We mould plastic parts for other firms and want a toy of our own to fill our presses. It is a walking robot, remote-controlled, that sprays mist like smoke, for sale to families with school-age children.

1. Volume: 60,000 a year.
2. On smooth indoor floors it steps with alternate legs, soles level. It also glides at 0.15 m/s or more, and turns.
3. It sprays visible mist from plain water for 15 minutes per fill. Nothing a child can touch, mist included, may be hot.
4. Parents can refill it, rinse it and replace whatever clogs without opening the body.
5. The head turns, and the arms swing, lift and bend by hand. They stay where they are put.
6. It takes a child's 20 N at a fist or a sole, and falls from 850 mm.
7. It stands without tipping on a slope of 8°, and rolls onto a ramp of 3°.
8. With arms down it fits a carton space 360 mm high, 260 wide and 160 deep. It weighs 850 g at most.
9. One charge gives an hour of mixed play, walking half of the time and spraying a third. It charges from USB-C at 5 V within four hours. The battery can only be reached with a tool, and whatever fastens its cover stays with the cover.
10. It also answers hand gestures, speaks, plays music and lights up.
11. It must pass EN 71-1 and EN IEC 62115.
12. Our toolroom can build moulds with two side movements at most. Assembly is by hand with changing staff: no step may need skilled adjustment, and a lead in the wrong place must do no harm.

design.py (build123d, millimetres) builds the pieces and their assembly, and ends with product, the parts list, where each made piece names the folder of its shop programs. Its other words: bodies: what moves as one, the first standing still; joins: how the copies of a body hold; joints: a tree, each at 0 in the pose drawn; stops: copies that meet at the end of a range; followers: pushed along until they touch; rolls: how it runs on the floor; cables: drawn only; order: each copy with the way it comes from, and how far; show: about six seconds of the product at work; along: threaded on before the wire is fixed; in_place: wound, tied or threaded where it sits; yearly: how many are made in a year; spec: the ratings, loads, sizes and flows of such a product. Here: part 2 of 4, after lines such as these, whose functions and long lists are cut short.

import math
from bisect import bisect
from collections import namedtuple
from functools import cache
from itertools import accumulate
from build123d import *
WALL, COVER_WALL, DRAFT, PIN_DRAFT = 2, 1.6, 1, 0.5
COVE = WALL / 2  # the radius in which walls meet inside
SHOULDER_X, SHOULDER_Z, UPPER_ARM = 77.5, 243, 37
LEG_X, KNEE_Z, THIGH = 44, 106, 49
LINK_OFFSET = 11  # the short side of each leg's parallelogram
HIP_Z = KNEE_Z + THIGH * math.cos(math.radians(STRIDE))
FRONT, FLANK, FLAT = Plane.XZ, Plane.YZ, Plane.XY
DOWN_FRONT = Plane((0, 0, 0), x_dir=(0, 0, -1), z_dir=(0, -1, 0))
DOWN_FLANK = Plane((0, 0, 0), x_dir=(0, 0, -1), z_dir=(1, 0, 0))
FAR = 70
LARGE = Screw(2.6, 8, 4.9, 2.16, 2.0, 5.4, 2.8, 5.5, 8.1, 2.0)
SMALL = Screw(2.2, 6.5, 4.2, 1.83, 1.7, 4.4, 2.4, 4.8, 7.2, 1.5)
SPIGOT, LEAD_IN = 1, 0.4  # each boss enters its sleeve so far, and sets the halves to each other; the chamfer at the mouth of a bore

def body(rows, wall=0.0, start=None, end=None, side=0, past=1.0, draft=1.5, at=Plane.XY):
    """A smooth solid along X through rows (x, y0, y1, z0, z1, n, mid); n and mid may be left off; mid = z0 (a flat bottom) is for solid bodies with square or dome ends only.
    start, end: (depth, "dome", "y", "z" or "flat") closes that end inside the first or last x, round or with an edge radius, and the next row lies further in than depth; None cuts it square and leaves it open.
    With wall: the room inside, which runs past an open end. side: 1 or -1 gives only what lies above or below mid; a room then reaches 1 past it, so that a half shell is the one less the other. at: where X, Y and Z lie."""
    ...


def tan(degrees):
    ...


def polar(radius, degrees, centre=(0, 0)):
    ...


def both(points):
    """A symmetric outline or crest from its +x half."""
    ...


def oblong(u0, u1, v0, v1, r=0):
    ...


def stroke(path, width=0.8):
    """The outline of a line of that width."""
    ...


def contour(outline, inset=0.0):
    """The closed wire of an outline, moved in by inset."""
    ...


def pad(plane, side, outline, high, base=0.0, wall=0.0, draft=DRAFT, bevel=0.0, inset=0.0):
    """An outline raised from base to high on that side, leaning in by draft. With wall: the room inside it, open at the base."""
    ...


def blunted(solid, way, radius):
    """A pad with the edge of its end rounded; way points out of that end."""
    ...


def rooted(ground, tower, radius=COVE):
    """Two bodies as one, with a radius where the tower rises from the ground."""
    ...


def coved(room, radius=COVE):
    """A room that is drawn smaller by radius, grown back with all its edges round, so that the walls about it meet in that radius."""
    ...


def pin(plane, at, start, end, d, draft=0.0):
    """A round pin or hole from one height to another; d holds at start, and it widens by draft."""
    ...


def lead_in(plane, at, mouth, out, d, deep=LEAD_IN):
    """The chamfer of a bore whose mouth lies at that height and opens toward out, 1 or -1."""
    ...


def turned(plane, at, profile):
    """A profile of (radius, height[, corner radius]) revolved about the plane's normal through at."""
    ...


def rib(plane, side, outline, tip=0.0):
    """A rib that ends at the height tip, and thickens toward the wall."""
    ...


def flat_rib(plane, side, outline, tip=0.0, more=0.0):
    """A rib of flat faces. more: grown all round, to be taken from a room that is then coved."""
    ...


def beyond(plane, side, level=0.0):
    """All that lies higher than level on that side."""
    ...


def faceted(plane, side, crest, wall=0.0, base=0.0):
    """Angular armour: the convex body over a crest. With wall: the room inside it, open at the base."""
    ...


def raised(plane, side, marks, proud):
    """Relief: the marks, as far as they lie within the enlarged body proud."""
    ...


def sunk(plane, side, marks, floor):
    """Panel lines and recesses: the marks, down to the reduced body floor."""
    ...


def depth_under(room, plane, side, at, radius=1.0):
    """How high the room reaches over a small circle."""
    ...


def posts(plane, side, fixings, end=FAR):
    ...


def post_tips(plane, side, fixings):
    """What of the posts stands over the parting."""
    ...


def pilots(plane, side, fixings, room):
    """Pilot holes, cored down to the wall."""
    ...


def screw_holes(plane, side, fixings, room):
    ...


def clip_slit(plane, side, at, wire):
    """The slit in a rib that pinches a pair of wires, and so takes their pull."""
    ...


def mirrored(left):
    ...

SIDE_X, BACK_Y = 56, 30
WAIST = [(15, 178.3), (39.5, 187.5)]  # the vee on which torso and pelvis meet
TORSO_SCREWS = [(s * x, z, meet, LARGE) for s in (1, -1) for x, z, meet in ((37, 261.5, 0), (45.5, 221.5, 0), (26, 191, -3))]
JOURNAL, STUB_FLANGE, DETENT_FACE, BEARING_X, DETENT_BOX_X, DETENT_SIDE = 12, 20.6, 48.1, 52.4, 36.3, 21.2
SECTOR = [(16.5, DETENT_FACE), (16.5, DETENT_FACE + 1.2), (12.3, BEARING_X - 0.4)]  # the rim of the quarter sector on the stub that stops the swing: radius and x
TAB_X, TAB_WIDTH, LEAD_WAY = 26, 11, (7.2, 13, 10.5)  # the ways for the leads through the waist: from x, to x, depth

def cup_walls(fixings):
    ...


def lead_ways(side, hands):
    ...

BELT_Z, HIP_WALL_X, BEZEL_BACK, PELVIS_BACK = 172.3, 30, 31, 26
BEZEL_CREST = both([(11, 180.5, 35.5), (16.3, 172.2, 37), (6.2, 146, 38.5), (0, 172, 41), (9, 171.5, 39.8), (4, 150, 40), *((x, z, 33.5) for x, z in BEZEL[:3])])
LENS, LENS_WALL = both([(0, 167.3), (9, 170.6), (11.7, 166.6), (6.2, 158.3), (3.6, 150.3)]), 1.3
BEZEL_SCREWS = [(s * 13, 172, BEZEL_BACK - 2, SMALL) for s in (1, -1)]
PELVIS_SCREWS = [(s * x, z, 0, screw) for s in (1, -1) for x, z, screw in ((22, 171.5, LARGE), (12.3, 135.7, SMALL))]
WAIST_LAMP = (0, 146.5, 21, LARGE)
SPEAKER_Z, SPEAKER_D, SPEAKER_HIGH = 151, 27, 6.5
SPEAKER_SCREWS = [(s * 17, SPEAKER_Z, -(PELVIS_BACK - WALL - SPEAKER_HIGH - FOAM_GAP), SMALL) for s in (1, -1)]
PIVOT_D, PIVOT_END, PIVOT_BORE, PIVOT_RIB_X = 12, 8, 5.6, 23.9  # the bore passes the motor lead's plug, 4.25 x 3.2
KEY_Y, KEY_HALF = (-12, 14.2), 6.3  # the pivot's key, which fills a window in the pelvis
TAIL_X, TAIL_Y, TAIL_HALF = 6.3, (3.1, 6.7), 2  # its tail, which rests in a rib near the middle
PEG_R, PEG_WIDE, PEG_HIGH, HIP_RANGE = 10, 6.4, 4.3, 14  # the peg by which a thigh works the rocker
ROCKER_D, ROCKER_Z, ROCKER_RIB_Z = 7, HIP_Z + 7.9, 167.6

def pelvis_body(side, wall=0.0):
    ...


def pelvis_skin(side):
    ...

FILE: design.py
def pelvis(side):
    swing = polar(PEG_R, 90 - HIP_RANGE)[0] + polar((PEG_WIDE - PEG_HIGH) / 2, HIP_RANGE)[0] + PEG_HIGH / 2
    hanger = both([(5.3, ROCKER_RIB_Z), (6.3, ROCKER_RIB_Z + 1), (6.3, 177), (4.9, 177), (4.9, ROCKER_RIB_Z + 2)])  # the rocker's lower bearing
    ribs = [(hanger, 0), *((oblong(s * PIVOT_RIB_X, s * (PIVOT_RIB_X + 1.5), 141, HIP_Z + KEY_HALF), TAIL_Y[1] + 1) for s in (1, -1))]
    ribs += [(oblong(s * TAIL_X, s * (TAIL_X + 2.1), 128, ROCKER_Z - 0.1), 0) for s in (1, -1) if side > 0]
    plain = pelvis_body(side, WALL)
    with BuildPart() as room:
        add(coved(pelvis_body(side, WALL + COVE) - [flat_rib(FRONT, side, outline, tip, COVE) for outline, tip in ribs]))
        add(posts(FRONT, side, PELVIS_SCREWS), mode=Mode.SUBTRACT)
        if side > 0:
            add([*cup_walls(BEZEL_SCREWS), *posts(FRONT, 1, [WAIST_LAMP])], mode=Mode.SUBTRACT)
        else:
            seat = pin(FRONT, (0, SPEAKER_Z), -21.5, -FAR, SPEAKER_D + 2.8) - pin(FRONT, (0, SPEAKER_Z), -20, -FAR, SPEAKER_D + 0.3)
            add([seat, *(pin(FRONT, f, f[2], -FAR, f[3].boss, PIN_DRAFT) for f in SPEAKER_SCREWS)], mode=Mode.SUBTRACT)
    with BuildPart() as part:
        add(pelvis_skin(side))
        add(room.part, mode=Mode.SUBTRACT)
        add(post_tips(FRONT, side, PELVIS_SCREWS))
        add([*screw_holes(FRONT, side, PELVIS_SCREWS, plain), pin(FLAT, (0, 0), 165, 180, ROCKER_D + 0.2)], mode=Mode.SUBTRACT)
        for s in (1, -1):
            add(pad(FRONT, side, oblong(s * 27, s * 32, HIP_Z - KEY_HALF - 0.2, HIP_Z + KEY_HALF + 0.2), abs(KEY_Y[side < 0]) + 0.15, -1, draft=PIN_DRAFT), mode=Mode.SUBTRACT)
            add(pad(FRONT, side, oblong(s * 27, s * 32, HIP_Z, HIP_Z + PEG_R + PEG_HIGH / 2 + 0.5), swing, -1, draft=PIN_DRAFT), mode=Mode.SUBTRACT)
        add(lead_ways(side, (-1,) if side > 0 else (1, -1)), mode=Mode.SUBTRACT)
        if side > 0:
            add([pad(FRONT, 1, oblong(s * (TAIL_X - 0.7), s * (TAIL_X + 3), HIP_Z - TAIL_HALF - 0.15, HIP_Z + TAIL_HALF + 0.15), TAIL_Y[1] + 0.15, -1, draft=PIN_DRAFT) for s in (1, -1)], mode=Mode.SUBTRACT)
            add([pad(FRONT, 1, both([(7, 165), (2.5, 152)]), 35, 24, draft=0), *(pin(FRONT, f, f[2] - 3, f[2] + 1, f[3].clear) for f in BEZEL_SCREWS)], mode=Mode.SUBTRACT)
            add(pilots(FRONT, 1, [WAIST_LAMP], pelvis_body(1, WALL - 0.8)), mode=Mode.SUBTRACT)  # into the wall, to clear the screw's tip
        else:
            add([pad(FRONT, -1, oblong(-w, w, SPEAKER_Z + z - 0.8, SPEAKER_Z + z + 0.8, 0.7), 30, 22, draft=0) for z, w in ((-8, 6), (-4, 9), (0, 10), (4, 9), (8, 6))], mode=Mode.SUBTRACT)
            add([pin(FRONT, f, f[2] + 1, f[2] - 6.5, f[3].pilot) for f in SPEAKER_SCREWS], mode=Mode.SUBTRACT)
            add([pin(FRONT, f, 1, -5, f[3].boss + 0.2) for f in TORSO_SCREWS if abs(f[0]) == TAB_X], mode=Mode.SUBTRACT)
    return part.part


def make_pelvis_front():
    return pelvis(1)


def make_pelvis_back():
    return pelvis(-1)


def bezel_skin():
    with BuildPart() as skin:
        add(faceted(FRONT, 1, BEZEL_CREST, base=BEZEL_BACK))
        add(sunk(FRONT, 1, [both([(5, 172.8), (7, 179.7)])], faceted(FRONT, 1, BEZEL_CREST, 0.7, BEZEL_BACK)), mode=Mode.SUBTRACT)
        add(pad(FRONT, 1, LENS, 45, 38.6, draft=-25), mode=Mode.SUBTRACT)
    return skin.part


def make_bezel():
    with BuildPart() as room:
        add(faceted(FRONT, 1, BEZEL_CREST, 1.8, BEZEL_BACK))
        add([*posts(FRONT, 1, BEZEL_SCREWS), pad(FRONT, 1, LENS, 45, BEZEL_BACK + 1.5, draft=-PIN_DRAFT, inset=-1.2)], mode=Mode.SUBTRACT)
    with BuildPart() as part:
        add(bezel_skin())
        add(room.part, mode=Mode.SUBTRACT)
        add(posts(FRONT, 1, BEZEL_SCREWS, BEZEL_BACK))
        add([pad(FRONT, 1, LENS, 40, BEZEL_BACK, draft=PIN_DRAFT, inset=-0.1), *(pin(FRONT, f, f[2] - 1, f[2] + 6.2, f[3].pilot) for f in BEZEL_SCREWS)], mode=Mode.SUBTRACT)
    return part.part


def waist_lens_skin():
    return pad(FRONT, 1, LENS, 39, BEZEL_BACK, draft=PIN_DRAFT, bevel=0.6)


def make_waist_lens():
    with BuildPart() as part:
        add([waist_lens_skin(), pad(FRONT, 1, both([(5.5, 165), (7.4, 160), (7.2, 158.5), (4.3, 149.6)]), BEZEL_BACK + 1.4, BEZEL_BACK, draft=0)])
        add(coved(pad(FRONT, 1, LENS, 39, BEZEL_BACK, 1.5 * LENS_WALL, PIN_DRAFT), LENS_WALL / 2), mode=Mode.SUBTRACT)
        with Locations(FRONT.offset(37.7)):
            with Locations([(2.4 * k, z) for z, n in ((164.5, 3), (162, 2), (159.5, 1), (157, 1), (154.5, 0)) for k in range(-n, n + 1)]):
                Cone(0.3, 0.9, 0.5, align=(Align.CENTER, Align.CENTER, Align.MAX))  # these scatter the light
    return part.part


def make_speaker_clamp():
    seat = -SPEAKER_SCREWS[0][2]
    with BuildPart() as part:
        with BuildSketch(FRONT.offset(-seat)):
            with Locations((0, SPEAKER_Z)):
                SlotCenterToCenter(2 * SPEAKER_SCREWS[0][0], 6)
            with Locations([f[:2] for f in SPEAKER_SCREWS]):
                Circle(SMALL.clear / 2, mode=Mode.SUBTRACT)
        extrude(amount=SMALL.floor)
    return part.part


# ---------------------------------------------------------------- Arms (the left one; armour and upper arm about the side hinge, the rest about the elbow)
ARMOUR_IN, ARMOUR_HALF, ARM_HALF = -18.2, 17.5, 12
LIFT_RANGE = (7, 70)  # the lowered arm stops clear of the thigh
ARMOUR = [(ARMOUR_IN, -13.5, 2), (-8.5, -18.4, 3), (9.3, -17.3, 3), (18.7, -9.3, 3), (23.4, 10.4, 1.5), (13.8, 27.6, 24), (-4.3, 26.8), (-14.6, 33, 2.4), (ARMOUR_IN, 15, 20)]
ARMOUR_FACE = [(u, v, h) for u in (-30, 35) for v, h in ((-30, ARMOUR_HALF), (12, ARMOUR_HALF), (40, 11.5))]
ARMOUR_NOTCH = [(13.8, 0.9), (26, -5.6), (32, 4), (25, 12)]
STRUT_ANGLE, DIMPLES = 118, (-146, -107, -67, -28)
ARMOUR_SCREWS = [(0, 0, 0, LARGE), (-9.7, 21.5, 0, SMALL)]
LIFT_PIN, LIFT_RING = 8.1, (8.5, 1.5, 1.2)  # journal; friction ring: bore, cord, squeezed height
STUB_NECK, STUB_HALF = 11, 15.2
STUB_HEAD = [(-16.15, -12.7), (-14, -12.7), (-12.6, -10.45), (-12.6, 12.5), (-16.15, 12.5)]  # the plate on which the armour sits; its slope stops the hanging arm
DRUM_R, CUFF_Z, CHEEK_X, ELBOW_R, ELBOW_PIN = 22.5, -28, (10, 17.6), 8.2, 3
FIN = [(18, -1.5), (29.6, -14, 1), (28.8, -18, 1), (14, -20.5), (10, -8)]
FIN_HALF, FIN_WAY = 6, (14, -16.2, 5.4)  # the way joins the rooms of drum, fin and cuff
CUFF = [(-16.1, -11.8, 0), (-16.1, -16.5, 0), (-15.2, CUFF_Z, 0), (17.4, CUFF_Z, 0), (17.4, -16, 0), (-9, -3, 0), (-15.5, -12, 9), (-15, -27.5, 8), (17, -27.5, 7), (17, -17, 7),
        (-10, CUFF_Z, 9), (9, CUFF_Z, 9), (-11, -24, 13), (9, -24, 13), (-11, -19, 13), (9, -17, 13), (-9, -6, 10)]
UPPER_ARM_SCREWS = [(-7, -19.5, 0, LARGE), (13.5, -3, 0, LARGE)]
ELBOW_RING = (6, 1.5, 1.2)
KNUCKLE_X, KNUCKLE_R = CHEEK_X[0] - ELBOW_RING[2], 8.6
FOREARM = [(8.5, -18.5, 16.5, -14.3, 14.3, 3, 0), (22, -18, 16.3, -14.5, 14.5, 3.2, 0), (44, -15.2, 13.6, -14.5, 14.5, 3.4, 0), (56, -14.2, 11.6, -13.8, 13.8, 3.4, 0), (74, -12.6, 8.6, -12, 12, 3.4, 0)]
FOREARM_ENDS = dict(start=(8, "dome"), end=(3, "dome"))
FOREARM_SCREWS = [(-1, -20, 0, LARGE), (-1.5, -62, 0, LARGE)]
HAND = [(-10.5, -70, 3), (-2, -66.5, 5), (9.3, -67.5, 2), (6, -89.5, 2), (1.8, -92.8, 1.5), (-2.8, -82.5, 2), (-11.6, -86.4, 2.5), (-15.4, -79.8, 2.5)]
THUMB = [(-9.5, -72.5, 2), (-2.5, -74.5, 2), (-3.5, -81.5, 2), (-11.4, -85.2, 2), (-14.2, -79.8, 2)]
HAND_HALF, FINGER_HALF = 13.3, 11.1
FINGERS = [(-15.3, -77.5), (-18.6, -86.8), (-6.6, -93.2), (-3, -92.8), (-2, -97.3), (4.4, -92.3), (4.4, -83.5), (-3, -77.5)]
FINGER_PEGS = [(-9.5, -81.3), (1.5, -85.5)]
KNUCKLE_GUARD = [(6.2, -86), (6.2, -93.3), (-2.3, -99.9), (-3.5, -98.4), (-2, -97.6), (4.6, -92.5), (4.6, -86)]
BRACER_RIM = [(-21, -21, 0), (-21.3, -30, 0), (-18, -49.5, 0), (13, -44.5, 0), (24, -41, 0), (25, -8, 0), (19, -8.5, 0)]
BRACER = [*BRACER_RIM, (-20.5, -24, 9), (-17.5, -48.5, 10), (-16, -25, 15.5), (-13.5, -47.5, 16.3), (0, -20, 17.3), (11, -14, 17.3), (10.5, -42.5, 18), (-2, -44.5, 18), (19, -10, 15), (20, -40, 15)]
BRACER_PANEL = [(9.8, -17.5), (-10.8, -31.3), (-9.8, -39.6), (9.6, -33.8)]
BRACER_PLATE = [(-22.8, -25, 0), (-22.4, -36, 0), (-19.5, -51, 0), (-17, -51, 0), (-17, -25, 0), (-22.5, -27, 6), (-19.3, -49, 6), (-17, -26, 8), (-17, -49, 8)]
SHIELD = [(-2, 10, 28, -15.5, 15.5, 3, 0), (14, 5, 31, -16.5, 16.5, 2.6, 0), (32, 1, 30.5, -17, 17, 2.4, 0), (54, -1, 25.5, -16, 16, 2.4, 0), (74, -2, 20, -14, 14, 2.5, 0), (93, -1, 14, -12, 12, 3, 0)]
SHIELD_ENDS = dict(start=(5, "dome"), end=(3, "dome"))
SHIELD_EDGE = [(19, 5), (19, -9), (14.4, -20), (14, -44), (11.9, -56), (9.7, -67.5), (6.5, -91), (6.5, -106), (-30, -106), (-30, 5)]
GAUNTLET_SCREWS = [(-1, -33, 0, LARGE), (23, -24, 0, SMALL), (18, -54, 0, SMALL)]


def armour_body(side, wall=0.0):
    return pad(FRONT, side, ARMOUR, ARMOUR_HALF, wall=wall, bevel=1) & faceted(FRONT, side, ARMOUR_FACE, wall, -2)


@cache
def armour_skin(side):
    with BuildPart() as skin:
        add(armour_body(side))
        face = faceted(FRONT, side, ARMOUR_FACE, 0.4)
        add(sunk(FRONT, side, [stroke([(10.5, 3), (20.3, 12)], 0.7), *(stroke([(-16.5, z), (-10, z + 0.3)], 0.7) for z in (2, -2.2))], face), mode=Mode.SUBTRACT)
        strut = [(*p, r) for p, r in zip(stroke([polar(8, STRUT_ANGLE), polar(22.5, STRUT_ANGLE)], 7.8), (0, 3.6, 3.6, 0))]
        add(pad(FRONT, side, strut, ARMOUR_HALF + 0.6, 10, draft=0) & faceted(FRONT, side, ARMOUR_FACE, -0.6))
        add(pad(FRONT, side, strut, 25, 10, draft=0, inset=1.5) - faceted(FRONT, side, ARMOUR_FACE, 0.1), mode=Mode.SUBTRACT)
        add(turned(FRONT, (0, 0), [(r, side * (ARMOUR_HALF + h), *c) for r, h, *c in ((0, -1), (11.4, -1), (11, 0.7), (9.3, 0.7), (8.5, 3.8, 2), (0, 4.2))]))
        add([pin(FRONT, polar(14.4, a), side * (ARMOUR_HALF - 0.7), side * 20, 1.8, 35) for a in DIMPLES], mode=Mode.SUBTRACT)
    return skin.part


@cache
def armour(side):
    inner = ARMOUR_IN + WALL
    seat = ARM_HALF + LIFT_RING[2]
    flank = [polar(math.hypot(*p[:2]), math.degrees(math.atan2(p[1], p[0])) + LIFT_RANGE[1] + 0.2) for p in FIN[:2]]
    with BuildPart() as room:
        add(armour_body(side, WALL))
        add(pad(FRONT, side, [(inner, -10), (inner, -25), (35, -25), (35, 17), (18, 8.5)], ARMOUR_HALF - WALL, -1, draft=PIN_DRAFT, inset=0.02))  # the mouth
        add(pad(FRONT, side, [*flank, (35, 25), (20, 0)], 6.4, -1))  # the fin's slot, whose end stops the lift
        add(pin(FRONT, (0, 0), side * 10, side * (ARMOUR_HALF + 2.1), 14.5, -PIN_DRAFT))
        plain = room.part
        add([*posts(FRONT, side, ARMOUR_SCREWS), pin(FRONT, (0, 0), side * seat, side * FAR, 11.6, PIN_DRAFT)], mode=Mode.SUBTRACT)
        add(rib(FRONT, side, oblong(STUB_HEAD[2][0] - 0.1, STUB_HEAD[2][0] + 2.3, -8, 13), ARM_HALF + 0.4), mode=Mode.SUBTRACT)  # holds the stub's plate against the wall
        if side > 0:
            add(pin(FRONT, (0, 0), SPIGOT, FAR, LIFT_PIN, PIN_DRAFT), mode=Mode.SUBTRACT)
    with BuildPart() as part:
        add(armour_skin(side))
        add(room.part, mode=Mode.SUBTRACT)
        add(post_tips(FRONT, side, ARMOUR_SCREWS))
        add([*screw_holes(FRONT, side, ARMOUR_SCREWS, plain), pad(FRONT, side, ARMOUR_NOTCH, 25, 10, draft=0)], mode=Mode.SUBTRACT)
        add(pad(FRONT, side, oblong(-22, -15, -STUB_NECK / 2 - 0.05, STUB_NECK / 2 + 0.05), STUB_NECK / 2 + 0.05, -1, inset=-0.02), mode=Mode.SUBTRACT)
    return part.part


def make_left_armour_front():
    return armour(1)


def make_left_armour_back():
    return armour(-1)


def make_right_armour_front():
    return mirrored(armour(1))


def make_right_armour_back():
    return mirrored(armour(-1))


def barrel(side, x0, x1, z, r, reach, wall=0.0, flare=0.0):
    """Half of a hinge lug about an axis across the arm at the height z; its root runs on to the height reach."""
    way = math.copysign(1, reach - z)
    profile = [(-r - flare, reach), (-r, z - way * r, r - 0.01), (r, z - way * r, r - 0.01), (r + flare, reach)]
    return pad(FLANK, 1, profile, 40, -40, draft=0, inset=wall) & pad(FRONT, side, oblong(x0, x1, -60, 20), 30, wall=wall, draft=PIN_DRAFT + 0.1)


def upper_arm_bodies(side, wall=0.0):
    drum = turned(FRONT, (0, 0), [(r, side * h) for r, h in ((0, -bool(wall)), (DRUM_R - wall, -bool(wall)), (DRUM_R - wall - 0.3, ARM_HALF - 1.5 - 0.6 * wall), (DRUM_R - 1.8 - 0.6 * wall, ARM_HALF - wall), (0, ARM_HALF - wall))])
    drum &= pad(FRONT, side, [(-11.8, -30), (30, -30), (30, 11.6), (-11.8, 11.6, 11)], 20, wall=wall)
    cheeks = [barrel(side, s * CHEEK_X[0], s * CHEEK_X[1], -UPPER_ARM, ELBOW_R, -21, wall) for s in (1, -1)]
    return [drum, faceted(FRONT, side, CUFF, wall), *cheeks]


def fin(side, wall=0.0):
    return pad(FRONT, side, FIN, FIN_HALF, wall=wall, bevel=1)


@cache
def upper_arm_skin(side):
    with BuildPart() as skin:
        add([*upper_arm_bodies(side), fin(side)])
        add(sunk(FRONT, side, [oblong(x, x + 0.9, -26.5, -20.5) for x in (-7, -3)], faceted(FRONT, side, CUFF, 0.5)), mode=Mode.SUBTRACT)
        add([pad(FRONT, side, oblong(s * 11.8, s * 15.8, -38.5, -30.5, 1), 12, ELBOW_R - 0.6, draft=0) for s in (1, -1)], mode=Mode.SUBTRACT)
    return skin.part


@cache
def upper_arm(side):
    with BuildPart() as room:
        add([*(coved(solid) for solid in upper_arm_bodies(side, WALL + COVE)), fin(side, WALL)])
        add(pin(FRONT, FIN_WAY, -side, side * (FIN_HALF - WALL), FIN_WAY[2], -DRAFT))
        plain = room.part
        add(posts(FRONT, side, UPPER_ARM_SCREWS), mode=Mode.SUBTRACT)
    with BuildPart() as part:
        add(upper_arm_skin(side))
        add(room.part, mode=Mode.SUBTRACT)
        add(post_tips(FRONT, side, UPPER_ARM_SCREWS))
        add([*screw_holes(FRONT, side, UPPER_ARM_SCREWS, plain), pin(FRONT, (0, 0), 0, side * 20, LIFT_PIN + 0.4)], mode=Mode.SUBTRACT)
        add([pin(FLANK, (0, -UPPER_ARM), -13, 13, ELBOW_PIN + 0.12), *(pin(FLANK, (0, -UPPER_ARM), s * (CHEEK_X[1] - 0.8), s * 20, 5.5) for s in (1, -1))], mode=Mode.SUBTRACT)
    return part.part


def make_left_upper_arm_front():
    return upper_arm(1)


def make_left_upper_arm_back():
    return upper_arm(-1)


def make_right_upper_arm_front():
    return mirrored(upper_arm(1))


def make_right_upper_arm_back():
    return mirrored(upper_arm(-1))


def forearm_body(side, wall=0.0):
    return body(FOREARM, wall, side=side, at=DOWN_FRONT, **FOREARM_ENDS)


def forearm_bodies(side, wall=0.0):
    return [forearm_body(side, wall), barrel(side, -KNUCKLE_X, KNUCKLE_X, 0, KNUCKLE_R, -17, wall, 0.55), pad(FRONT, side, HAND, HAND_HALF, wall=wall, bevel=1.4)]


KNUCKLE_POCKETS = [oblong(x, x + 5, -8, -1.5, 0.5) for x in (-6.3, 1.3)]


@cache
def forearm_skin(side):
    with BuildPart() as skin:
        for solid in forearm_bodies(side):
            add(solid)
        add(pad(FRONT, side, KNUCKLE_GUARD, 4, draft=PIN_DRAFT))
        add(pin(FLANK, (0, 0), -KNUCKLE_X - 0.8, KNUCKLE_X + 0.8, ELBOW_RING[0] - 0.1) & beyond(FRONT, side))  # centres the friction rings
        if side > 0:
            add(pad(FRONT, 1, THUMB, HAND_HALF + 1.8, HAND_HALF - 2, bevel=1.4))
            add(sunk(FRONT, 1, [oblong(-3.5, 7.5, -65.5, -54.5)], forearm_body(1, 0.6)), mode=Mode.SUBTRACT)
            add([pad(FRONT, 1, pocket, 20, 5.5, draft=-DRAFT) for pocket in KNUCKLE_POCKETS], mode=Mode.SUBTRACT)
            add(sunk(FRONT, 1, [oblong(x, x + 5.5, 2.3, 5.8) for x in (-6.5, 1)], pin(FLANK, (0, 0), -20, 20, 2 * KNUCKLE_R - 1.4)), mode=Mode.SUBTRACT)
        else:
            add(pad(FRONT, -1, oblong(-8, 8, 0, UPPER_ARM + CUFF_Z - 0.03), KNUCKLE_R - 0.3, draft=PIN_DRAFT))  # heel that stops the straight arm
    return skin.part


@cache
def forearm(side):
    through = GAUNTLET_SCREWS[0]
    with BuildPart() as room:
        for solid in forearm_bodies(side, WALL):
            add(solid)
        plain = room.part
        add(pad(FRONT, side, FINGERS, FINGER_HALF + 0.1, -1, inset=-0.12))
        add([*posts(FRONT, side, FOREARM_SCREWS), *(pin(FRONT, p, side * (FINGER_HALF - 2), side * FAR, 2.8) for p in FINGER_PEGS)], mode=Mode.SUBTRACT)
        if side > 0:
            add(pad(FRONT, 1, oblong(-10, 10, -9.6, 0.1), 20, 3.8, draft=-DRAFT), mode=Mode.SUBTRACT)
    with BuildPart() as part:
        add(forearm_skin(side))
        add(room.part, mode=Mode.SUBTRACT)
        add(post_tips(FRONT, side, FOREARM_SCREWS))
        add([*screw_holes(FRONT, side, FOREARM_SCREWS, plain), pin(FLANK, (0, 0), -12, 12, ELBOW_PIN)], mode=Mode.SUBTRACT)
        add(pin(FRONT, through, 0, side * 20, (LARGE.boss if side > 0 else LARGE.sleeve) + 0.45), mode=Mode.SUBTRACT)
    return part.part


def make_left_forearm_front():
    return forearm(1)


def make_left_forearm_back():
    return forearm(-1)


def make_right_forearm_front():
    return mirrored(forearm(1))


def make_right_forearm_back():
    return mirrored(forearm(-1))


def finger_core():
    """The room in the finger block, open toward the wrist."""
    return Solid.make_loft([FLAT.offset(z) * contour(oblong(-13.6 + k, 2.6 - k, -9.2 + k, 9.2 - k)) for z, k in ((-70, 0), (-102, 0.5))], ruled=True) & pad(FRONT, 1, [(-20, -60), (-20, -83.5), (-6, -91), (-1.4, -90.6), (-0.7, -93.8), (8, -87), (8, -60)], 20, -20, draft=0)


@cache
def make_left_fingers():
    with BuildPart() as part:
        add([pad(FRONT, side, FINGERS, FINGER_HALF, bevel=0.8) for side in (1, -1)])
        for side in (1, -1):
            joints = [stroke(line, 0.8) for line in ([(-11, -84), (-12.6, -91)], [(-1, -89), (-7, -94)], [(5, -88.8), (-3, -94.3)])]
            add([pad(FRONT, side, line, 20, FINGER_HALF - 0.5, draft=0) for line in joints], mode=Mode.SUBTRACT)
        add([pad(FRONT, 1, stroke([(-16.2, -78), (-18.8, -86.9), (-5.5, -94)], 0.6), y + 0.5, y - 0.5, draft=0) for y in (-5.5, 0.8, 5.5)], mode=Mode.SUBTRACT)  # the gaps between fingers, shallow enough to strip
        add([finger_core(), *(pin(FRONT, p, -20, 20, 2.9) for p in FINGER_PEGS)], mode=Mode.SUBTRACT)
    return part.part


def make_right_fingers():
    return mirrored(make_left_fingers())


def shield_body(side, wall=0.0):
    return body(SHIELD, wall, side=side, at=DOWN_FRONT, **SHIELD_ENDS)


def gauntlet_bodies(side, wall=0.0):
    shield = shield_body(side, wall) - pad(FRONT, side, SHIELD_EDGE, 30, -2, draft=-PIN_DRAFT - 0.1, inset=-wall)
    return [shield, faceted(FRONT, side, BRACER, wall)]


@cache
def gauntlet_skin(side):
    with BuildPart() as skin:
        for solid in gauntlet_bodies(side):
            add(solid)
        add(faceted(FRONT, side, BRACER_PLATE))
        add(faceted(FRONT, side, [(u, v, h) for (u, v), h in zip(BRACER_PANEL, (18, 18.8, 18.6, 18.8))], base=15))
        add(turned(FRONT, (-6, -34), [(r, side * h) for r, h in ((0.7, 18.2), (1.5, 18.2), (1.5, 19), (1.9, 19), (1.9, 18.2), (2.7, 18.2), (2.7, 21), (0.7, 21))]), mode=Mode.SUBTRACT)
        slats = [stroke([(15, z - 3), (19, z)], 1.1) for z in range(-36, -13, 4)]
        add(sunk(FRONT, side, slats, faceted(FRONT, side, BRACER, 0.6) + shield_body(side, 0.6)), mode=Mode.SUBTRACT)
        lines = [stroke([(22.6, -54), (13.3, -69.5)], 0.8), stroke([(17.3, -72), (11.3, -84), (10.3, -90)], 0.7)]
        add(sunk(FRONT, side, [*lines, (19, -46.5, 4.6)], shield_body(side, 0.5)), mode=Mode.SUBTRACT)
        add(raised(FRONT, side, [(19, -46.5, 2.4)], shield_body(side, 0.1)))
    return skin.part


@cache
def gauntlet(side):
    with BuildPart() as room:
        for solid in (*gauntlet_bodies(side, COVER_WALL), forearm_body(side, -0.25)):
            add(solid)
        plain = room.part
        add(posts(FRONT, side, GAUNTLET_SCREWS), mode=Mode.SUBTRACT)
    with BuildPart() as part:
        add(gauntlet_skin(side))
        add(room.part, mode=Mode.SUBTRACT)
        add(post_tips(FRONT, side, GAUNTLET_SCREWS))
        add(screw_holes(FRONT, side, GAUNTLET_SCREWS, plain), mode=Mode.SUBTRACT)
    return part.part


def make_left_gauntlet_front():
    return gauntlet(1)


def make_left_gauntlet_back():
    return gauntlet(-1)


def make_right_gauntlet_front():
    return mirrored(gauntlet(1))


def make_right_gauntlet_back():
    return mirrored(gauntlet(-1))


# ---------------------------------------------------------------- Legs (the left one; the thigh about the hip, the shin about the floor under the knee)
THIGH_ROWS = [(-17.6, -18.5, 18.5, -20, 17.5, (2.3, 4), 0), (4, -20, 19, -21, 21.3, (2.6, 4), 0), (14, -21.3, 19, -21.6, 22.8, (2.9, 4), 0), (26, -22, 18.5, -21.5, 21.8, (3, 3.6), 0), (40, -20.5, 17.5, -19.6, 19.6, (3, 3.2), 0)]
THIGH_ENDS = dict(start=(17.5, "dome"), end=(7, "dome"))
THIGH_FLAT = -13.6  # the inner face, beside the pelvis
KNEE_R, KNEE_HALF, KNEE_DISC, KNEE_OUT = 18.3, 19, 7.6, 24.5
KNEE_PIN, KNEE_MEET = LARGE.sleeve, 7  # the shin's top screw post is the knee's journal
THIGH_SCREWS = [(-9.3, -45.5, 0, LARGE), (0, -27, 4, LARGE)]
THIGH_DOWEL, LINK_X, LINK_HALF, CRANK_PIN, CRANK_ROOT, LINK_PIN = (-11, 5), -9.3, 2, 5.8, 8.4, (4, 45)
LINK_COVER = [(0, -47), (LINK_OFFSET + 7, -47), (LINK_OFFSET + 7, 9.8, 7.5), (0, 9.8)]
KNEE_SPRING_WAY = [(-10, -1.5), (-21, -3), (-21, -22), (-2.6, -22), (-2.6, -10)]  # in the underside of the knee, about its axis
CAP_D, CAP_ARC, CAP_BACK, CAP_PROUD, CAP_GAP = 9, (8.5, 15), 11.5, 1.8, 0.12

SOLE_Z, TOE_Y, HEEL_Y = 3, -63, 39
SPUR_Y, SKID_Z, SHIN_CLIP = 50, 1.6, (0, 64)  # the heel's spur and its skid keep the robot from tipping back, and clear the foot of a ramp; the clip holds the motor's leads
SHIN = [(-23.5, 100, 0), (-21, 48, 0), (20, 48, 0), (21.5, 100, 0), (-23, 100, 9), (-20.5, 48, 10), (-16, 100, 17), (-14.5, 48, 18), (-8, 100, 21.5), (-8, 48, 21.5), (12, 100, 21.5), (12, 48, 21.5), (21, 100, 11), (19.5, 48, 11)]
KNEE_PAD = [(-27, 110, 0), (-28.5, 88, 0), (-22, 85.5, 0), (0, 78, 0), (0, 102, 0), (-19, 110, 0), (-27, 110, 2.5), (-28.5, 88, 2.5), (-20.5, 108.5, 16.5), (-22, 87.5, 17.5), (-9, 101, 21.8), (-10, 79, 22), (0, 100, 22.3), (0, 79, 22.3)]
GREAVE = [(y, z, x) for z, front, wide in ((87, -23.6, 10.8), (79, -24.2, 15), (70, -24.2, 16.8), (61, -23.2, 15.4), (53, -21.6, 12)) for y, x in ((front, 0), (front + 0.6, 9), (front + 0.6 + (wide - 9) / 2, wide), (-8, wide + 0.5))]
FANG = [(-21.4, 88, 18), (-19.3, 99, 18), (-7, 99, 22.8), (-5, 85, 24), (-15.2, 73, 22), (-12.8, 73, 22.3)]
CALF = [(53.5, -13, 19, -25.2, 25.2, 5, 0), (68, -14, 23, -26, 26, 5, 0), (84, -12, 25.5, -26.5, 26.5, 4.5, 0), (101, -8, 23, -23.5, 23.5, 4, 0)]
CALF_ENDS = dict(start=(1.5, "dome"), end=(6, "dome"))
SKIRT = [(-13, 56, 0), (-19, 21.5, 0), (-6, 18.5, 0), (35, 21, 0), (33, 38, 0), (21, 56, 0), (-11, 55, 21), (-18, 22.5, 24.5), (-7, 19.3, 32.6), (-5, 53, 25.3), (14, 53, 25), (20, 20.5, 32), (34, 22, 24), (32, 38, 20), (20, 55, 17)]
FLAP = [(-21.3, 55.5, 0), (-26.5, 39.6, 0), (0, 36, 0), (0, 56, 0), (-21, 55.3, 13.5), (-26, 39.8, 16), (-12, 55, 19), (-16, 38, 20.5), (0, 55, 19), (0, 37, 20.5)]
INSTEP = [(-22, 39.8, 0), (-52, 33.8, 0), (TOE_Y, 6.5, 0), (TOE_Y + 1, 3.3, 0), (0, 3.3, 0), (0, 41, 0), (-22, 39.3, 15.5), (-52, 33.3, 14), (TOE_Y, 6.5, 11.3), (-56, 8, 17.5), (-48, 26, 18.5), (-18, 26, 24), (0, 26, 25), (0, 40, 20), (-18, 3.3, 24), (TOE_Y + 1, 3.3, 10.5), (-55, 3.3, 17.3)]
TONGUE = [(-24, 40.6, 0), (-37, 38, 0), (-37, 33, 0), (-24, 33, 0), (-24, 40.4, 9.3), (-36.6, 37.9, 4.8)]
FOOT = [(TOE_Y + 0.6, SOLE_Z, 0), (TOE_Y + 0.6, 6, 0), (-50, 15, 0), (-10, 22, 0), (34, 24, 0), (HEEL_Y, 17, 0), (HEEL_Y, SOLE_Z, 0), (TOE_Y + 1, SOLE_Z, 11), (-54, SOLE_Z, 19.3), (-50, 12.5, 20.3),
        (-8, SOLE_Z, 32), (-8, 15.5, 31.3), (26, SOLE_Z, 30.5), (26, 16, 30), (HEEL_Y, SOLE_Z, 23), (HEEL_Y, 16, 22.5), (-10, 21, 26), (32, 23, 24),
        (SPUR_Y, SOLE_Z, 0), (SPUR_Y, 11, 0), (SPUR_Y, SOLE_Z, 9), (SPUR_Y, 11, 8.5)]
KNEE_EAR = [(-KNEE_DISC, 96), (18, 94), (17, KNEE_Z + 5, 5), (-KNEE_DISC, KNEE_Z + KNEE_DISC + 0.8, KNEE_DISC - 0.1)]
KNEE_HOLLOW = (oblong(13, 18.6, 98.9, KNEE_Z), 17.6)  # outline and half width of the gap behind the knee, which leaves the ears a blunt rim
SHIN_SCREWS = [(0, KNEE_Z, KNEE_MEET, LARGE), (-12.7, 83, 0, LARGE), (15, 47, 8, LARGE), (-51, 13.5, 0, LARGE)]
ANKLE_ROOMS = ([(-12, 14, 0), (32, 14, 0), (32, 26, 0), (-12, 26, 0), (-10, 14, 24), (-10, 26, 24), (22, 14, 24), (22, 26, 24), (31, 14, 21.5), (31, 26, 21.5)],
               [(-22.5, 34, 0), (-22.5, 42, 0), (-18.5, 53, 0), (0, 53, 0), (0, 34, 0), (-22, 34, 12), (-22, 42, 12), (-18, 53, 9), (-12, 53, 16.5), (-14, 34, 18.3), (0, 34, 18.3), (0, 53, 18)])
SHUT_DRAFT = 3.5  # where the mould's halves shut on each other, at knee and sole
SOLE = [(0, 36.6), (19, 35.4), (23, 34.3), (23, -16), (16, -46), (5, -52), (4.6, TOE_Y - 2)]  # the opening in the foot
SOLE_TOP = SOLE_Z + WALL + 0.5
FOOT_COVE = 1.2  # the radius in which the walls of foot and skirt meet inside
IDLER_Y, IDLER_D, IDLER_X, IDLER_WIDE, IDLER_AXLE = -35, 20, 8.5, 5, 36
GEARBOX_HALF, GEARBOX_PEGS, GEARBOX_PEG = 14.3, [(13.5, 33), (-14.3, 16)], 3.4

def thigh_body(side, wall=0.0):
    return body(THIGH_ROWS, wall, side=side, at=DOWN_FLANK, **THIGH_ENDS)


def knee_barrel(side, wall=0.0):
    r, h = KNEE_R - wall, KNEE_HALF - wall
    return turned(FLANK, (0, -THIGH), [(0, -side * bool(wall)), (r, -side * bool(wall)), (r - 0.8, side * h, 6.5 - wall), (0, side * h)])


def thigh_bodies(side, wall=0.0):
    main = thigh_body(side, wall)
    if side < 0:
        main -= pad(FRONT, 1, [(THIGH_FLAT, 30), (THIGH_FLAT, -16.5), (-25, -27), (-35, -27), (-35, 30)], 40, -40, draft=0, inset=-wall)
    return [main, knee_barrel(side, wall), pad(FLANK, side, LINK_COVER, 6 if side > 0 else -THIGH_FLAT, wall=wall, draft=PIN_DRAFT + 0.1)]


def knee_bore(side):
    return KNEE_PIN + 0.3 + 2 * tan(PIN_DRAFT) * (KNEE_HALF - side * KNEE_MEET)


@cache
def thigh_skin(side):
    with BuildPart() as skin:
        for solid in thigh_bodies(side):
            add(solid)
        if side < 0:
            add(pad(FLANK, -1, oblong(-PEG_WIDE / 2, PEG_WIDE / 2, PEG_R - PEG_HIGH / 2, PEG_R + PEG_HIGH / 2, PEG_HIGH / 2 - 0.05), LEG_X - 23.3, 10.5, draft=PIN_DRAFT))
        add(lead_in(FLANK, (0, -THIGH), side * KNEE_HALF, side, knee_bore(side), 0.6), mode=Mode.SUBTRACT)
    return skin.part


def link_slot(z, more, width, reach):
    """The arc through which a pin of the link swings about the hinge at the height z."""
    ends = [polar(LINK_OFFSET, a, (0, z)) for a in (-HIP_RANGE - more, HIP_RANGE + more)]
    with BuildSketch(FLANK) as slot:
        SlotArc(Edge.make_three_point_arc(ends[0], (LINK_OFFSET, z), ends[1]), width)
    return Solid.extrude(slot.sketch.face(), (reach, 0, 0))


@cache
def thigh(side):
    with BuildPart() as room:
        for solid in thigh_bodies(side, WALL):
            add(solid)
        plain = room.part
        add([*posts(FLANK, side, THIGH_SCREWS), pin(FLANK, THIGH_DOWEL, 0, side * FAR, 4.4, PIN_DRAFT)], mode=Mode.SUBTRACT)
        if side > 0:
            add(pin(FLANK, (0, 0), 11, FAR, PIVOT_END + 3, PIN_DRAFT), mode=Mode.SUBTRACT)  # the pivot's outer bearing
    with BuildPart() as part:
        add(thigh_skin(side))
        add(room.part, mode=Mode.SUBTRACT)
        add(post_tips(FLANK, side, THIGH_SCREWS))
        add([*screw_holes(FLANK, side, THIGH_SCREWS, plain), link_slot(-THIGH, 4, LINK_PIN[0] + 0.8, side * 25), pin(FLANK, (0, -THIGH), 0, side * 25, knee_bore(side))], mode=Mode.SUBTRACT)
        add(pad(FLANK, side, oblong(-8, 3, -THIGH - 22, -THIGH - 13), 5, -1), mode=Mode.SUBTRACT)  # way for the leads
        if side > 0:
            add([*pilots(FLANK, 1, [(*THIGH_DOWEL, 0, LARGE)], plain), pin(FLANK, (0, 0), 12, 30, 5), pin(FLANK, (0, 0), 15.8, 10, PIVOT_END + 0.2, PIN_DRAFT)], mode=Mode.SUBTRACT)
            add(pad(FLANK, 1, [(y, z - THIGH) for y, z in KNEE_SPRING_WAY], KNEE_SPRING_X + 4.2, -1), mode=Mode.SUBTRACT)
        else:
            add(pin(FLANK, THIGH_DOWEL, 0, 3, LARGE.pilot - 0.15))
            add([pin(FLANK, (0, 0), 0, -20, PIVOT_D + 0.2), link_slot(0, 11, CRANK_PIN + 0.8, -20)], mode=Mode.SUBTRACT)
    return part.part


def make_left_thigh_outer():
    return thigh(1)


def make_left_thigh_inner():
    return thigh(-1)


def make_right_thigh_outer():
    return mirrored(thigh(1))


def make_right_thigh_inner():
    return mirrored(thigh(-1))


@cache
def make_left_hip_cap():
    inner, outer = CAP_ARC
    with BuildSketch(FLANK.offset(CAP_BACK)) as shape:
        Circle(CAP_D / 2)
        Rectangle(5, inner + 1, align=(Align.CENTER, Align.MIN))
        SlotArc(Edge.make_three_point_arc(*(polar((inner + outer) / 2, a) for a in (25, 90, 155))), outer - inner)
    with BuildPart() as part:
        add(Solid.extrude(shape.sketch.face(), (20, 0, 0)) & thigh_body(1, -CAP_PROUD))
        add(thigh_body(1, -CAP_GAP), mode=Mode.SUBTRACT)
        add(pin(FLANK, (0, 0), 16, 21.3, 4.9))
        add(pin(FLANK, (0, 0), 15, 20, 2.4), mode=Mode.SUBTRACT)
    return part.part


def make_right_hip_cap():
    return mirrored(make_left_hip_cap())


def shin_bodies(side, wall=0.0):
    plain = [faceted(FLANK, side, crest, wall) for crest in (SHIN, KNEE_PAD, GREAVE, FANG, FLAP, INSTEP)]
    low = [coved(faceted(FLANK, side, crest, wall + FOOT_COVE), FOOT_COVE) if wall else faceted(FLANK, side, crest) for crest in (SKIRT, FOOT)]
    return [*plain, *low, calf(side, wall)]


def calf(side, wall=0.0):
    return body([(-z, *rest) for z, *rest in reversed(CALF)], wall, side=side, at=DOWN_FLANK, start=CALF_ENDS["end"], end=(1.5 + wall, "dome"))


@cache
def shin_skin(side):
    with BuildPart() as skin:
        add(shin_bodies(side))
        add(pad(FLANK, side, oblong(-15.8, -3, KNEE_Z - 3.3, 125), 30, -1, draft=-3), mode=Mode.SUBTRACT)  # a blunt rim beside the knee
        add([faceted(FLANK, side, TONGUE), pad(FLANK, side, KNEE_EAR, KNEE_HALF + 2.7, draft=SHUT_DRAFT, bevel=0.6, inset=-KNEE_HALF * tan(SHUT_DRAFT - DRAFT)), pin(FLANK, (LINK_OFFSET, KNEE_Z), side * (KNEE_OUT - 0.3), side * 19, 8, DRAFT)])
        add(pad(FLANK, side, oblong(SPUR_Y - 4, SPUR_Y - 0.2, SKID_Z, SOLE_Z + 1.5, 0.8), 8.3, draft=PIN_DRAFT))
        add(turned(FLANK, (0, KNEE_Z), [(0, 0), (KNEE_DISC + 0.3, 0), (KNEE_DISC - 0.1, side * KNEE_OUT, 1.2), (0, side * KNEE_OUT)]))
    return skin.part


@cache
def shin(side):
    idler, link = (IDLER_Y, IDLER_D / 2), (LINK_OFFSET, KNEE_Z)
    with BuildPart() as room:
        add(shin_bodies(side, WALL))
        add(turned(FLANK, (0, KNEE_Z), [(0, -side), (KNEE_R + 0.7, -side), (KNEE_R - 0.1, side * (KNEE_HALF + 0.3), 6.5), (0, side * (KNEE_HALF + 0.3))]))
        add(pin(FLANK, (0, KNEE_Z), 0, side * (KNEE_OUT - WALL), 2 * (KNEE_DISC - WALL + 0.7), -PIN_DRAFT))
        add([pad(FLANK, side, oblong(-14, 19, KNEE_Z - 3, 125), KNEE_HALF + 0.3, -1), *(faceted(FLANK, side, crest, base=-1) for crest in ANKLE_ROOMS)])
        add(pad(FLANK, side, *KNEE_HOLLOW, draft=SHUT_DRAFT))
        plain = room.part
        add(posts(FLANK, side, SHIN_SCREWS), mode=Mode.SUBTRACT)
        add([pin(FLANK, idler, side * (IDLER_X + IDLER_WIDE + 0.3), side * FAR, 5, PIN_DRAFT), *(pin(FLANK, p, side * (GEARBOX_HALF + 0.1), side * FAR, 6.4, PIN_DRAFT) for p in GEARBOX_PEGS)], mode=Mode.SUBTRACT)
        add([rib(FLANK, side, oblong(y, y + 1.4, SOLE_TOP + 1.7, SOLE_TOP + 5), 23.2) for y in (-12, 5, 22)], mode=Mode.SUBTRACT)  # these keep the sole down
        if side > 0:
            add([pin(FLANK, (0, KNEE_Z), KNEE_MEET + SPIGOT, FAR, KNEE_PIN, PIN_DRAFT), rib(FLANK, 1, oblong(SHIN_CLIP[0] - 3, SHIN_CLIP[0] + 3, SHIN_CLIP[1] - 0.7, SHIN_CLIP[1] + 0.7))], mode=Mode.SUBTRACT)
    with BuildPart() as part:
        add(shin_skin(side))
        add(room.part, mode=Mode.SUBTRACT)
        add(post_tips(FLANK, side, SHIN_SCREWS))
        add([*screw_holes(FLANK, side, SHIN_SCREWS, plain), pad(FLAT, 1, both(SOLE), SOLE_TOP + 0.1, draft=0)], mode=Mode.SUBTRACT)
        add([pin(FLANK, idler, side * (IDLER_AXLE / 2 + 0.6), 0, 2.1, PIN_DRAFT), pin(FLANK, link, side * (LINK_PIN[1] / 2 + 0.3), side * 15, LINK_PIN[0] + 0.1, PIN_DRAFT)], mode=Mode.SUBTRACT)
        if side > 0:
            add(clip_slit(FLANK, 1, SHIN_CLIP, 1), mode=Mode.SUBTRACT)
        add([pin(FLANK, p, side * GEARBOX_HALF, side * (depth_under(plain, FLANK, side, p, 2) - 0.2), GEARBOX_PEG + 0.15, -PIN_DRAFT) for p in GEARBOX_PEGS], mode=Mode.SUBTRACT)
        mouths = [(idler, IDLER_X + IDLER_WIDE + 0.3, SHAFT + 0.2), (link, KNEE_HALF + 0.3, LINK_PIN[0] + 0.15), *((p, GEARBOX_HALF + 0.1, GEARBOX_PEG + 0.15) for p in GEARBOX_PEGS)]
        add([lead_in(FLANK, at, side * x, -side, d, 0.6) for at, x, d in mouths], mode=Mode.SUBTRACT)
    return part.part


def make_left_shin_outer():
    return shin(1)


def make_left_shin_inner():
    return shin(-1)


def make_right_shin_outer():
    return mirrored(shin(1))


def make_right_shin_inner():
    return mirrored(shin(-1))


# ---------------------------------------------------------------- Joints
CLICKS, CLICK_DEPTH, DETENT_HIGH, DETENT_TRAVEL = 24, 0.7, 2.3, 1.1
STUB_BORE, COLLAR_D, SPRING_WASHER = 7, 32.6, (12, 0.8)  # the washer's diameter and thickness
SHOULDER_SPRING = dict(wire=1, outer=11, active_coils=3, free_length=12, fitted_length=7.5)
SPRING_SEAT_X = DETENT_FACE - DETENT_HIGH - SHOULDER_SPRING["fitted_length"]
# A spring in each knee pulls the thigh's lowest screw post toward the shin's. It keeps the link in tension and hip, knee and rocker in compression, so that no pin has play.
# The two springs also balance the weight that spreads the legs. Hip pivots, knee posts, link eyes and pins, the springs' loops and the rocker run in silicone grease, so that the feet's drives swing the legs
KNEE_SPRING = dict(wire=0.7, outer=7.2, active_coils=7, free_length=29.5, fitted_length=33)  # over the long-necked loops, at mid-stride; 1.4 to 7.2 N over the range
KNEE_SPRING_X, LINK_WIDE, LINK_RIB = 9.8, 7, (2.6, 3.6)  # the rib's width and height
ROCKER_ARM, ROCKER_HIGH = 25, 4
CRANK_END = LINK_X + LINK_HALF + 0.15


def clicks(plane, count, offset=0.0, ease=0.0):
    """Radial vee ridges that stand on the plane."""
    vee = Face(Plane.YZ.offset(6.4 + ease) * contour([(-0.75 - 0.2 + ease / 5, -0.2), (0.75 + 0.2 - ease / 5, -0.2), (0.1, CLICK_DEPTH - ease / 5), (-0.1, CLICK_DEPTH - ease / 5)]))
    ridge = Solid.extrude(vee, (4.3 - 5 * ease, 0, 0))
    return [plane.location * Rot(0, 0, offset + k * 360 / count) * ridge for k in range(count)]


def stub_cores():
    """The hollow in the journal, and the pilot hole in the post."""
    return pin(FLANK, (0, 0), DETENT_FACE + 2.6, 2 * SHOULDER_X, STUB_BORE, PIN_DRAFT), pin(FLANK, (0, 0), DETENT_FACE + 1, 0, LARGE.pilot - 0.1, PIN_DRAFT)


def make_shoulder_stub():
    """Detent disc, spring and washer are screwed onto its post, and go into the torso with it as one."""
    inner = SHOULDER_X + ARMOUR_IN + WALL
    r, flange, collar, post = JOURNAL / 2, STUB_FLANGE / 2, COLLAR_D / 2, LARGE.boss / 2
    profile = [(0, SPRING_SEAT_X), (post - LEAD_IN, SPRING_SEAT_X), (post, SPRING_SEAT_X + LEAD_IN), (post + 0.1, DETENT_FACE), (flange, DETENT_FACE), (flange, BEARING_X - 0.4), (r, BEARING_X - 0.15),
               (r, SIDE_X + 0.1), (collar, SIDE_X + 0.6), (collar, SIDE_X + 1.7), (collar - 0.9, SIDE_X + 2.6), (0, SIDE_X + 3)]
    sector = turned(FLANK, (0, 0), [(0, SECTOR[0][1]), *SECTOR, (0, SECTOR[-1][1])]) & pad(FLANK, 1, [(0, 0), (-20, -20), (20, -20)], FAR, draft=0)
    with BuildPart() as part:
        add(turned(FLANK, (0, 0), profile))
        for side in (1, -1):
            add(pad(FRONT, side, oblong(SIDE_X + 2, inner + 1, -STUB_NECK / 2, STUB_NECK / 2), STUB_NECK / 2))
            add(pad(FRONT, side, [(SHOULDER_X + u, v) for u, v in STUB_HEAD], STUB_HALF, draft=PIN_DRAFT + 0.4))
            add(sector & pad(FRONT, side, oblong(DETENT_FACE + 0.1, SECTOR[-1][1] - 0.02, -20, 0), 15, draft=PIN_DRAFT + 0.1))
        add([*stub_cores(), *clicks(FLANK.offset(DETENT_FACE), CLICKS, 180 / CLICKS)], mode=Mode.SUBTRACT)
    return part.part


def make_detent_disc():
    hub = DETENT_HIGH + SHOULDER_SPRING["fitted_length"] - DETENT_TRAVEL
    with BuildPart() as part:
        with BuildSketch():
            RectangleRounded(DETENT_SIDE, DETENT_SIDE, 2)
        extrude(amount=-DETENT_HIGH)
        add([*clicks(FLAT, 8, ease=0.2), pin(FLAT, (0, 0), -hub, -1, 8.4, PIN_DRAFT)])
        add([pin(FLAT, (0, 0), -hub, 1, LARGE.boss + 0.3, PIN_DRAFT), lead_in(FLAT, (0, 0), 0, 1, LARGE.boss + 0.45)], mode=Mode.SUBTRACT)
    return part.part


def coil(spring):
    with BuildPart() as part:
        with BuildSketch():
            Circle(spring["outer"] / 2)
            Circle(spring["outer"] / 2 - spring["wire"], mode=Mode.SUBTRACT)
        extrude(amount=spring["fitted_length"])
    return part.part


def make_shoulder_spring():
    return coil(SHOULDER_SPRING)


def make_knee_spring():
    return coil(KNEE_SPRING)


def pivot_cores():
    """The way for the leads, the hollow in the outer end, and the pilot hole in the crank pin."""
    return [pin(FLANK, (0, 0), 1.5, -60, PIVOT_BORE, PIN_DRAFT), pin(FLANK, (0, 0), 4, 40, 3.6, PIN_DRAFT), pin(FLANK, (LINK_OFFSET, 0), CRANK_END - 8.2, 40, LARGE.pilot - 0.08, PIN_DRAFT)]


def make_hip_pivot():
    """Keyed in the wall of the pelvis and steadied by its tail. Both halves of the thigh turn on it, and the link on its crank pin."""
    wall, tail, r, end = HIP_WALL_X - LEG_X, TAIL_X - LEG_X - 0.3, PIVOT_D / 2, PIVOT_END / 2
    taper = pad(FRONT, 1, [(x, s * z) for s in (1, -1) for x, z in ((tail, TAIL_HALF), (tail + 3, TAIL_HALF), (wall - 8, KEY_HALF), (wall, KEY_HALF))[::s]], 10, draft=0)
    with BuildPart() as part:
        add(turned(FLANK, (0, 0), [(0, wall - 1), (r, wall - 1), (r, -4), (end, 9), (end, 14.8), (end - 0.5, 15.3), (0, 15.4)]))
        for side in (1, -1):
            add([pad(FLAT, side, oblong(*x, *y), KEY_HALF, draft=PIN_DRAFT + 0.1) for x, y in (((wall - 4.3, wall - 2.35), (KEY_Y[0] - 2.3, KEY_Y[1] + 2)), ((wall - 3, wall - 0.3), KEY_Y))])
            add(pad(FLAT, side, oblong(tail, wall - 3, -TAIL_Y[1], -TAIL_Y[0]), KEY_HALF, draft=PIN_DRAFT + 0.1) & taper)
        add(pad(FLANK, 1, oblong(LINK_OFFSET - CRANK_PIN / 2, LINK_OFFSET + CRANK_PIN / 2, -CRANK_ROOT / 2, CRANK_ROOT / 2, CRANK_PIN / 2 - 0.1), LINK_X - LINK_HALF - 0.15, wall - 1, draft=0, inset=-0.05))
        add(pin(FLANK, (LINK_OFFSET, 0), wall, CRANK_END, CRANK_PIN))
        add([*pivot_cores(), *(pad(FLAT, side, oblong(-3, 4.5, -2.3, 2.3, 1), 10, draft=-DRAFT) for side in (1, -1))], mode=Mode.SUBTRACT)
    return part.part


def make_leg_link():
    """A strut of T section. Its upper eye turns on the crank pin; the steel pin is pressed into the lower one, and turns in the shin."""
    wide, high = LINK_RIB
    with BuildPart() as part:
        with BuildSketch():
            SlotCenterToCenter(THIGH, LINK_WIDE, rotation=90)
        extrude(amount=LINK_HALF - 0.2, both=True)
        add(pad(FLAT, 1, oblong(-wide / 2, wide / 2, -THIGH / 2 + 3, THIGH / 2 - 4.3), LINK_HALF - 0.2 + high, 1))
        for end, bore, eye, long in ((THIGH / 2, CRANK_PIN + 0.2, CRANK_PIN + 3.5, 2 * LINK_HALF), (-THIGH / 2, LINK_PIN[0] - 0.08, LINK_PIN[0] + 4, 6)):
            with Locations((0, end)):
                Cylinder(eye / 2, long)
                Hole(bore / 2)
            add(lead_in(FLAT, (0, end), -long / 2, -1, bore), mode=Mode.SUBTRACT)
    return part.part


def make_hip_rocker():
    """Its forks take the pegs of both thighs, so that one leg goes back as the other goes forward."""
    jaw, tip = PEG_WIDE / 2 + 1.5, ROCKER_ARM + 1.2
    arm = [(4, 4.9), (15, 3.8), (21, jaw + 2.6), (tip, jaw + 2.6), (tip, jaw - 1), (22.3, jaw - 1)]
    with BuildPart() as part:
        add(pad(FLAT, 1, both(arm + [(x, -y) for x, y in reversed(arm)]), ROCKER_HIGH, draft=PIN_DRAFT + 0.1))
        add([pin(FLAT, (x * ROCKER_ARM, y * jaw), 0, ROCKER_HIGH, 3, -PIN_DRAFT - 0.1) for x in (1, -1) for y in (1, -1)])
        add([pin(FLAT, (0, 0), 0, ROCKER_RIB_Z - ROCKER_Z - 0.4, 9.2, -DRAFT), pin(FLAT, (0, 0), 1, WAIST[0][1] - ROCKER_Z - 0.4, ROCKER_D + 0.08, -PIN_DRAFT)])
        add(pin(FLAT, (0, 0), 18, -1, 3.2, PIN_DRAFT), mode=Mode.SUBTRACT)
    return part.part


# ---------------------------------------------------------------- Foot drive
MODULE, PINION_TEETH, WHEEL_TEETH, SHIFT, CENTRES = 0.5, 8, 30, 0.53, 9.55
TIPS, ROOTS, THINNED = (2.7, 7.87), (1.56, 6.68), 0.04  # radii of pinion and wheel, for a contact ratio of 1.3, and 1.1 with all play taken up; the wheel's teeth are thinned for backlash
GEAR_FACE, OUTPUT_FACE, GEAR_GAP, FIRST_GEAR_X, SHAFT = 1.5, 3, 0.25, 5.1, 2
COMPOUND_LONG, KNURL_GRIP = GEAR_FACE + GEAR_GAP + OUTPUT_FACE + 0.1, 0.02  # bores on a knurl are so much under the plain shaft
AXLE_JOURNAL, GEAR_SEAT, AXLE_COLLAR = 2.5, 2.8, (4, 0.9)  # the axles are stepped: each wheel stops on a shoulder, and the output gear on a collar
TYRE_D, RIM_D, WHEEL_WIDE, AXLE_Y = 24, 19, 6, 22
AXLE = (AXLE_Y, TYRE_D / 2)
SECOND_GEAR = polar(CENTRES, 115, AXLE)
FIRST_GEAR = polar(CENTRES, 155, SECOND_GEAR)
MOTOR = polar(CENTRES, 180, FIRST_GEAR)
MOTOR_FACE, MOTOR_LONG, MOTOR_SECTION = 3, 25, oblong(-7.5, 7.5, -10, 10, 6)
GEARBOX_SPLIT, GEARBOX_WALL = FLANK.offset(MOTOR_FACE), 1.5
GEARBOX = [(-18.5, 12, 3), (2, 6.2, 10), (14, 1.8, 10), (32.2, 1.8, 10), (32.2, 19, 12), (26, 38, 5), (-10, 38, 6), (-18.5, 32, 4)]
GEARBOX_SCREWS = [(18, 31.2, 0, SMALL), (7, 11.7, 0, SMALL)]
GEAR_PIN_LENGTH, GEAR_PIN_X, AXLE_LENGTH = 16, -2.8, 2 * (GEARBOX_HALF + 0.2 + WHEEL_WIDE)
OUTPUT_GEAR_X = FIRST_GEAR_X + 2 * (GEAR_FACE + GEAR_GAP)


def gear_outline(teeth):
    """Involute teeth of 20 degrees; the pinions are shifted out and the wheels in. One tooth points along x."""
    wheel = teeth == WHEEL_TEETH
    shift, pitch = -SHIFT if wheel else SHIFT, MODULE * teeth / 2
    base, root, tip = pitch * math.cos(math.radians(20)), ROOTS[wheel], TIPS[wheel]
    involute = lambda r: math.tan(a := math.acos(min(base / r, 1))) - a
    half = lambda r: math.degrees((math.pi / 2 + 2 * shift * tan(20) - wheel * THINNED / MODULE) / teeth + involute(pitch) - involute(r))
    radii, edges = (base, (2 * base + tip) / 3, tip), []
    for a in (k * 360 / teeth for k in range(teeth)):
        up, down = [polar(r, a - half(r)) for r in radii], [polar(r, a + half(r)) for r in reversed(radii)]
        edges += [Edge.make_line(polar(root, a - half(base)), up[0]), Edge.make_three_point_arc(*up), Edge.make_line(up[-1], down[0]), Edge.make_three_point_arc(*down),
                  Edge.make_line(down[-1], polar(root, a + half(base))), Edge.make_line(polar(root, a + half(base)), polar(root, a + 360 / teeth - half(base)))]
    return Face(Wire(edges))


def make_motor_pinion():
    with BuildPart() as part:
        extrude(gear_outline(PINION_TEETH), OUTPUT_FACE, dir=(0, 0, 1))
        Hole((SHAFT - KNURL_GRIP) / 2)
    return part.part


def make_compound_gear():
    with BuildPart() as part:
        extrude(gear_outline(WHEEL_TEETH), GEAR_FACE, dir=(0, 0, 1))
        extrude(gear_outline(PINION_TEETH), COMPOUND_LONG, dir=(0, 0, 1))
        Hole(SHAFT / 2 + 0.05)
    return part.part


def make_output_gear():
    with BuildPart() as part:
        extrude(gear_outline(WHEEL_TEETH), OUTPUT_FACE, dir=(0, 0, 1))
        Hole((GEAR_SEAT - KNURL_GRIP) / 2)
        add(lead_in(FLAT, (0, 0), OUTPUT_FACE, 1, GEAR_SEAT, 0.3), mode=Mode.SUBTRACT)
    return part.part


def motor_section():
    return [(u + MOTOR[0], v + MOTOR[1], r) for u, v, r in MOTOR_SECTION]


def gearbox_skin(side):
    high = GEARBOX_HALF - side * MOTOR_FACE
    with BuildPart() as skin:
        add(blunted(pad(GEARBOX_SPLIT, side, GEARBOX, high, draft=PIN_DRAFT + 0.2), (side, 0, 0), 2))
        add([pin(GEARBOX_SPLIT, p, side * (high + 4), side * (high - 1), GEARBOX_PEG - 0.1, PIN_DRAFT) for p in GEARBOX_PEGS])
        if side < 0:
            cradle = blunted(pad(GEARBOX_SPLIT, -1, motor_section(), MOTOR_LONG + GEARBOX_WALL, high - 1, draft=PIN_DRAFT + 0.2, inset=-GEARBOX_WALL - 0.2), (-1, 0, 0), 1)
            foot = pad(GEARBOX_SPLIT, -1, motor_section(), high, high - 1.3, inset=-GEARBOX_WALL - 1.05)
            add(rooted(foot, cradle, GEARBOX_WALL / 2))
    return skin.part
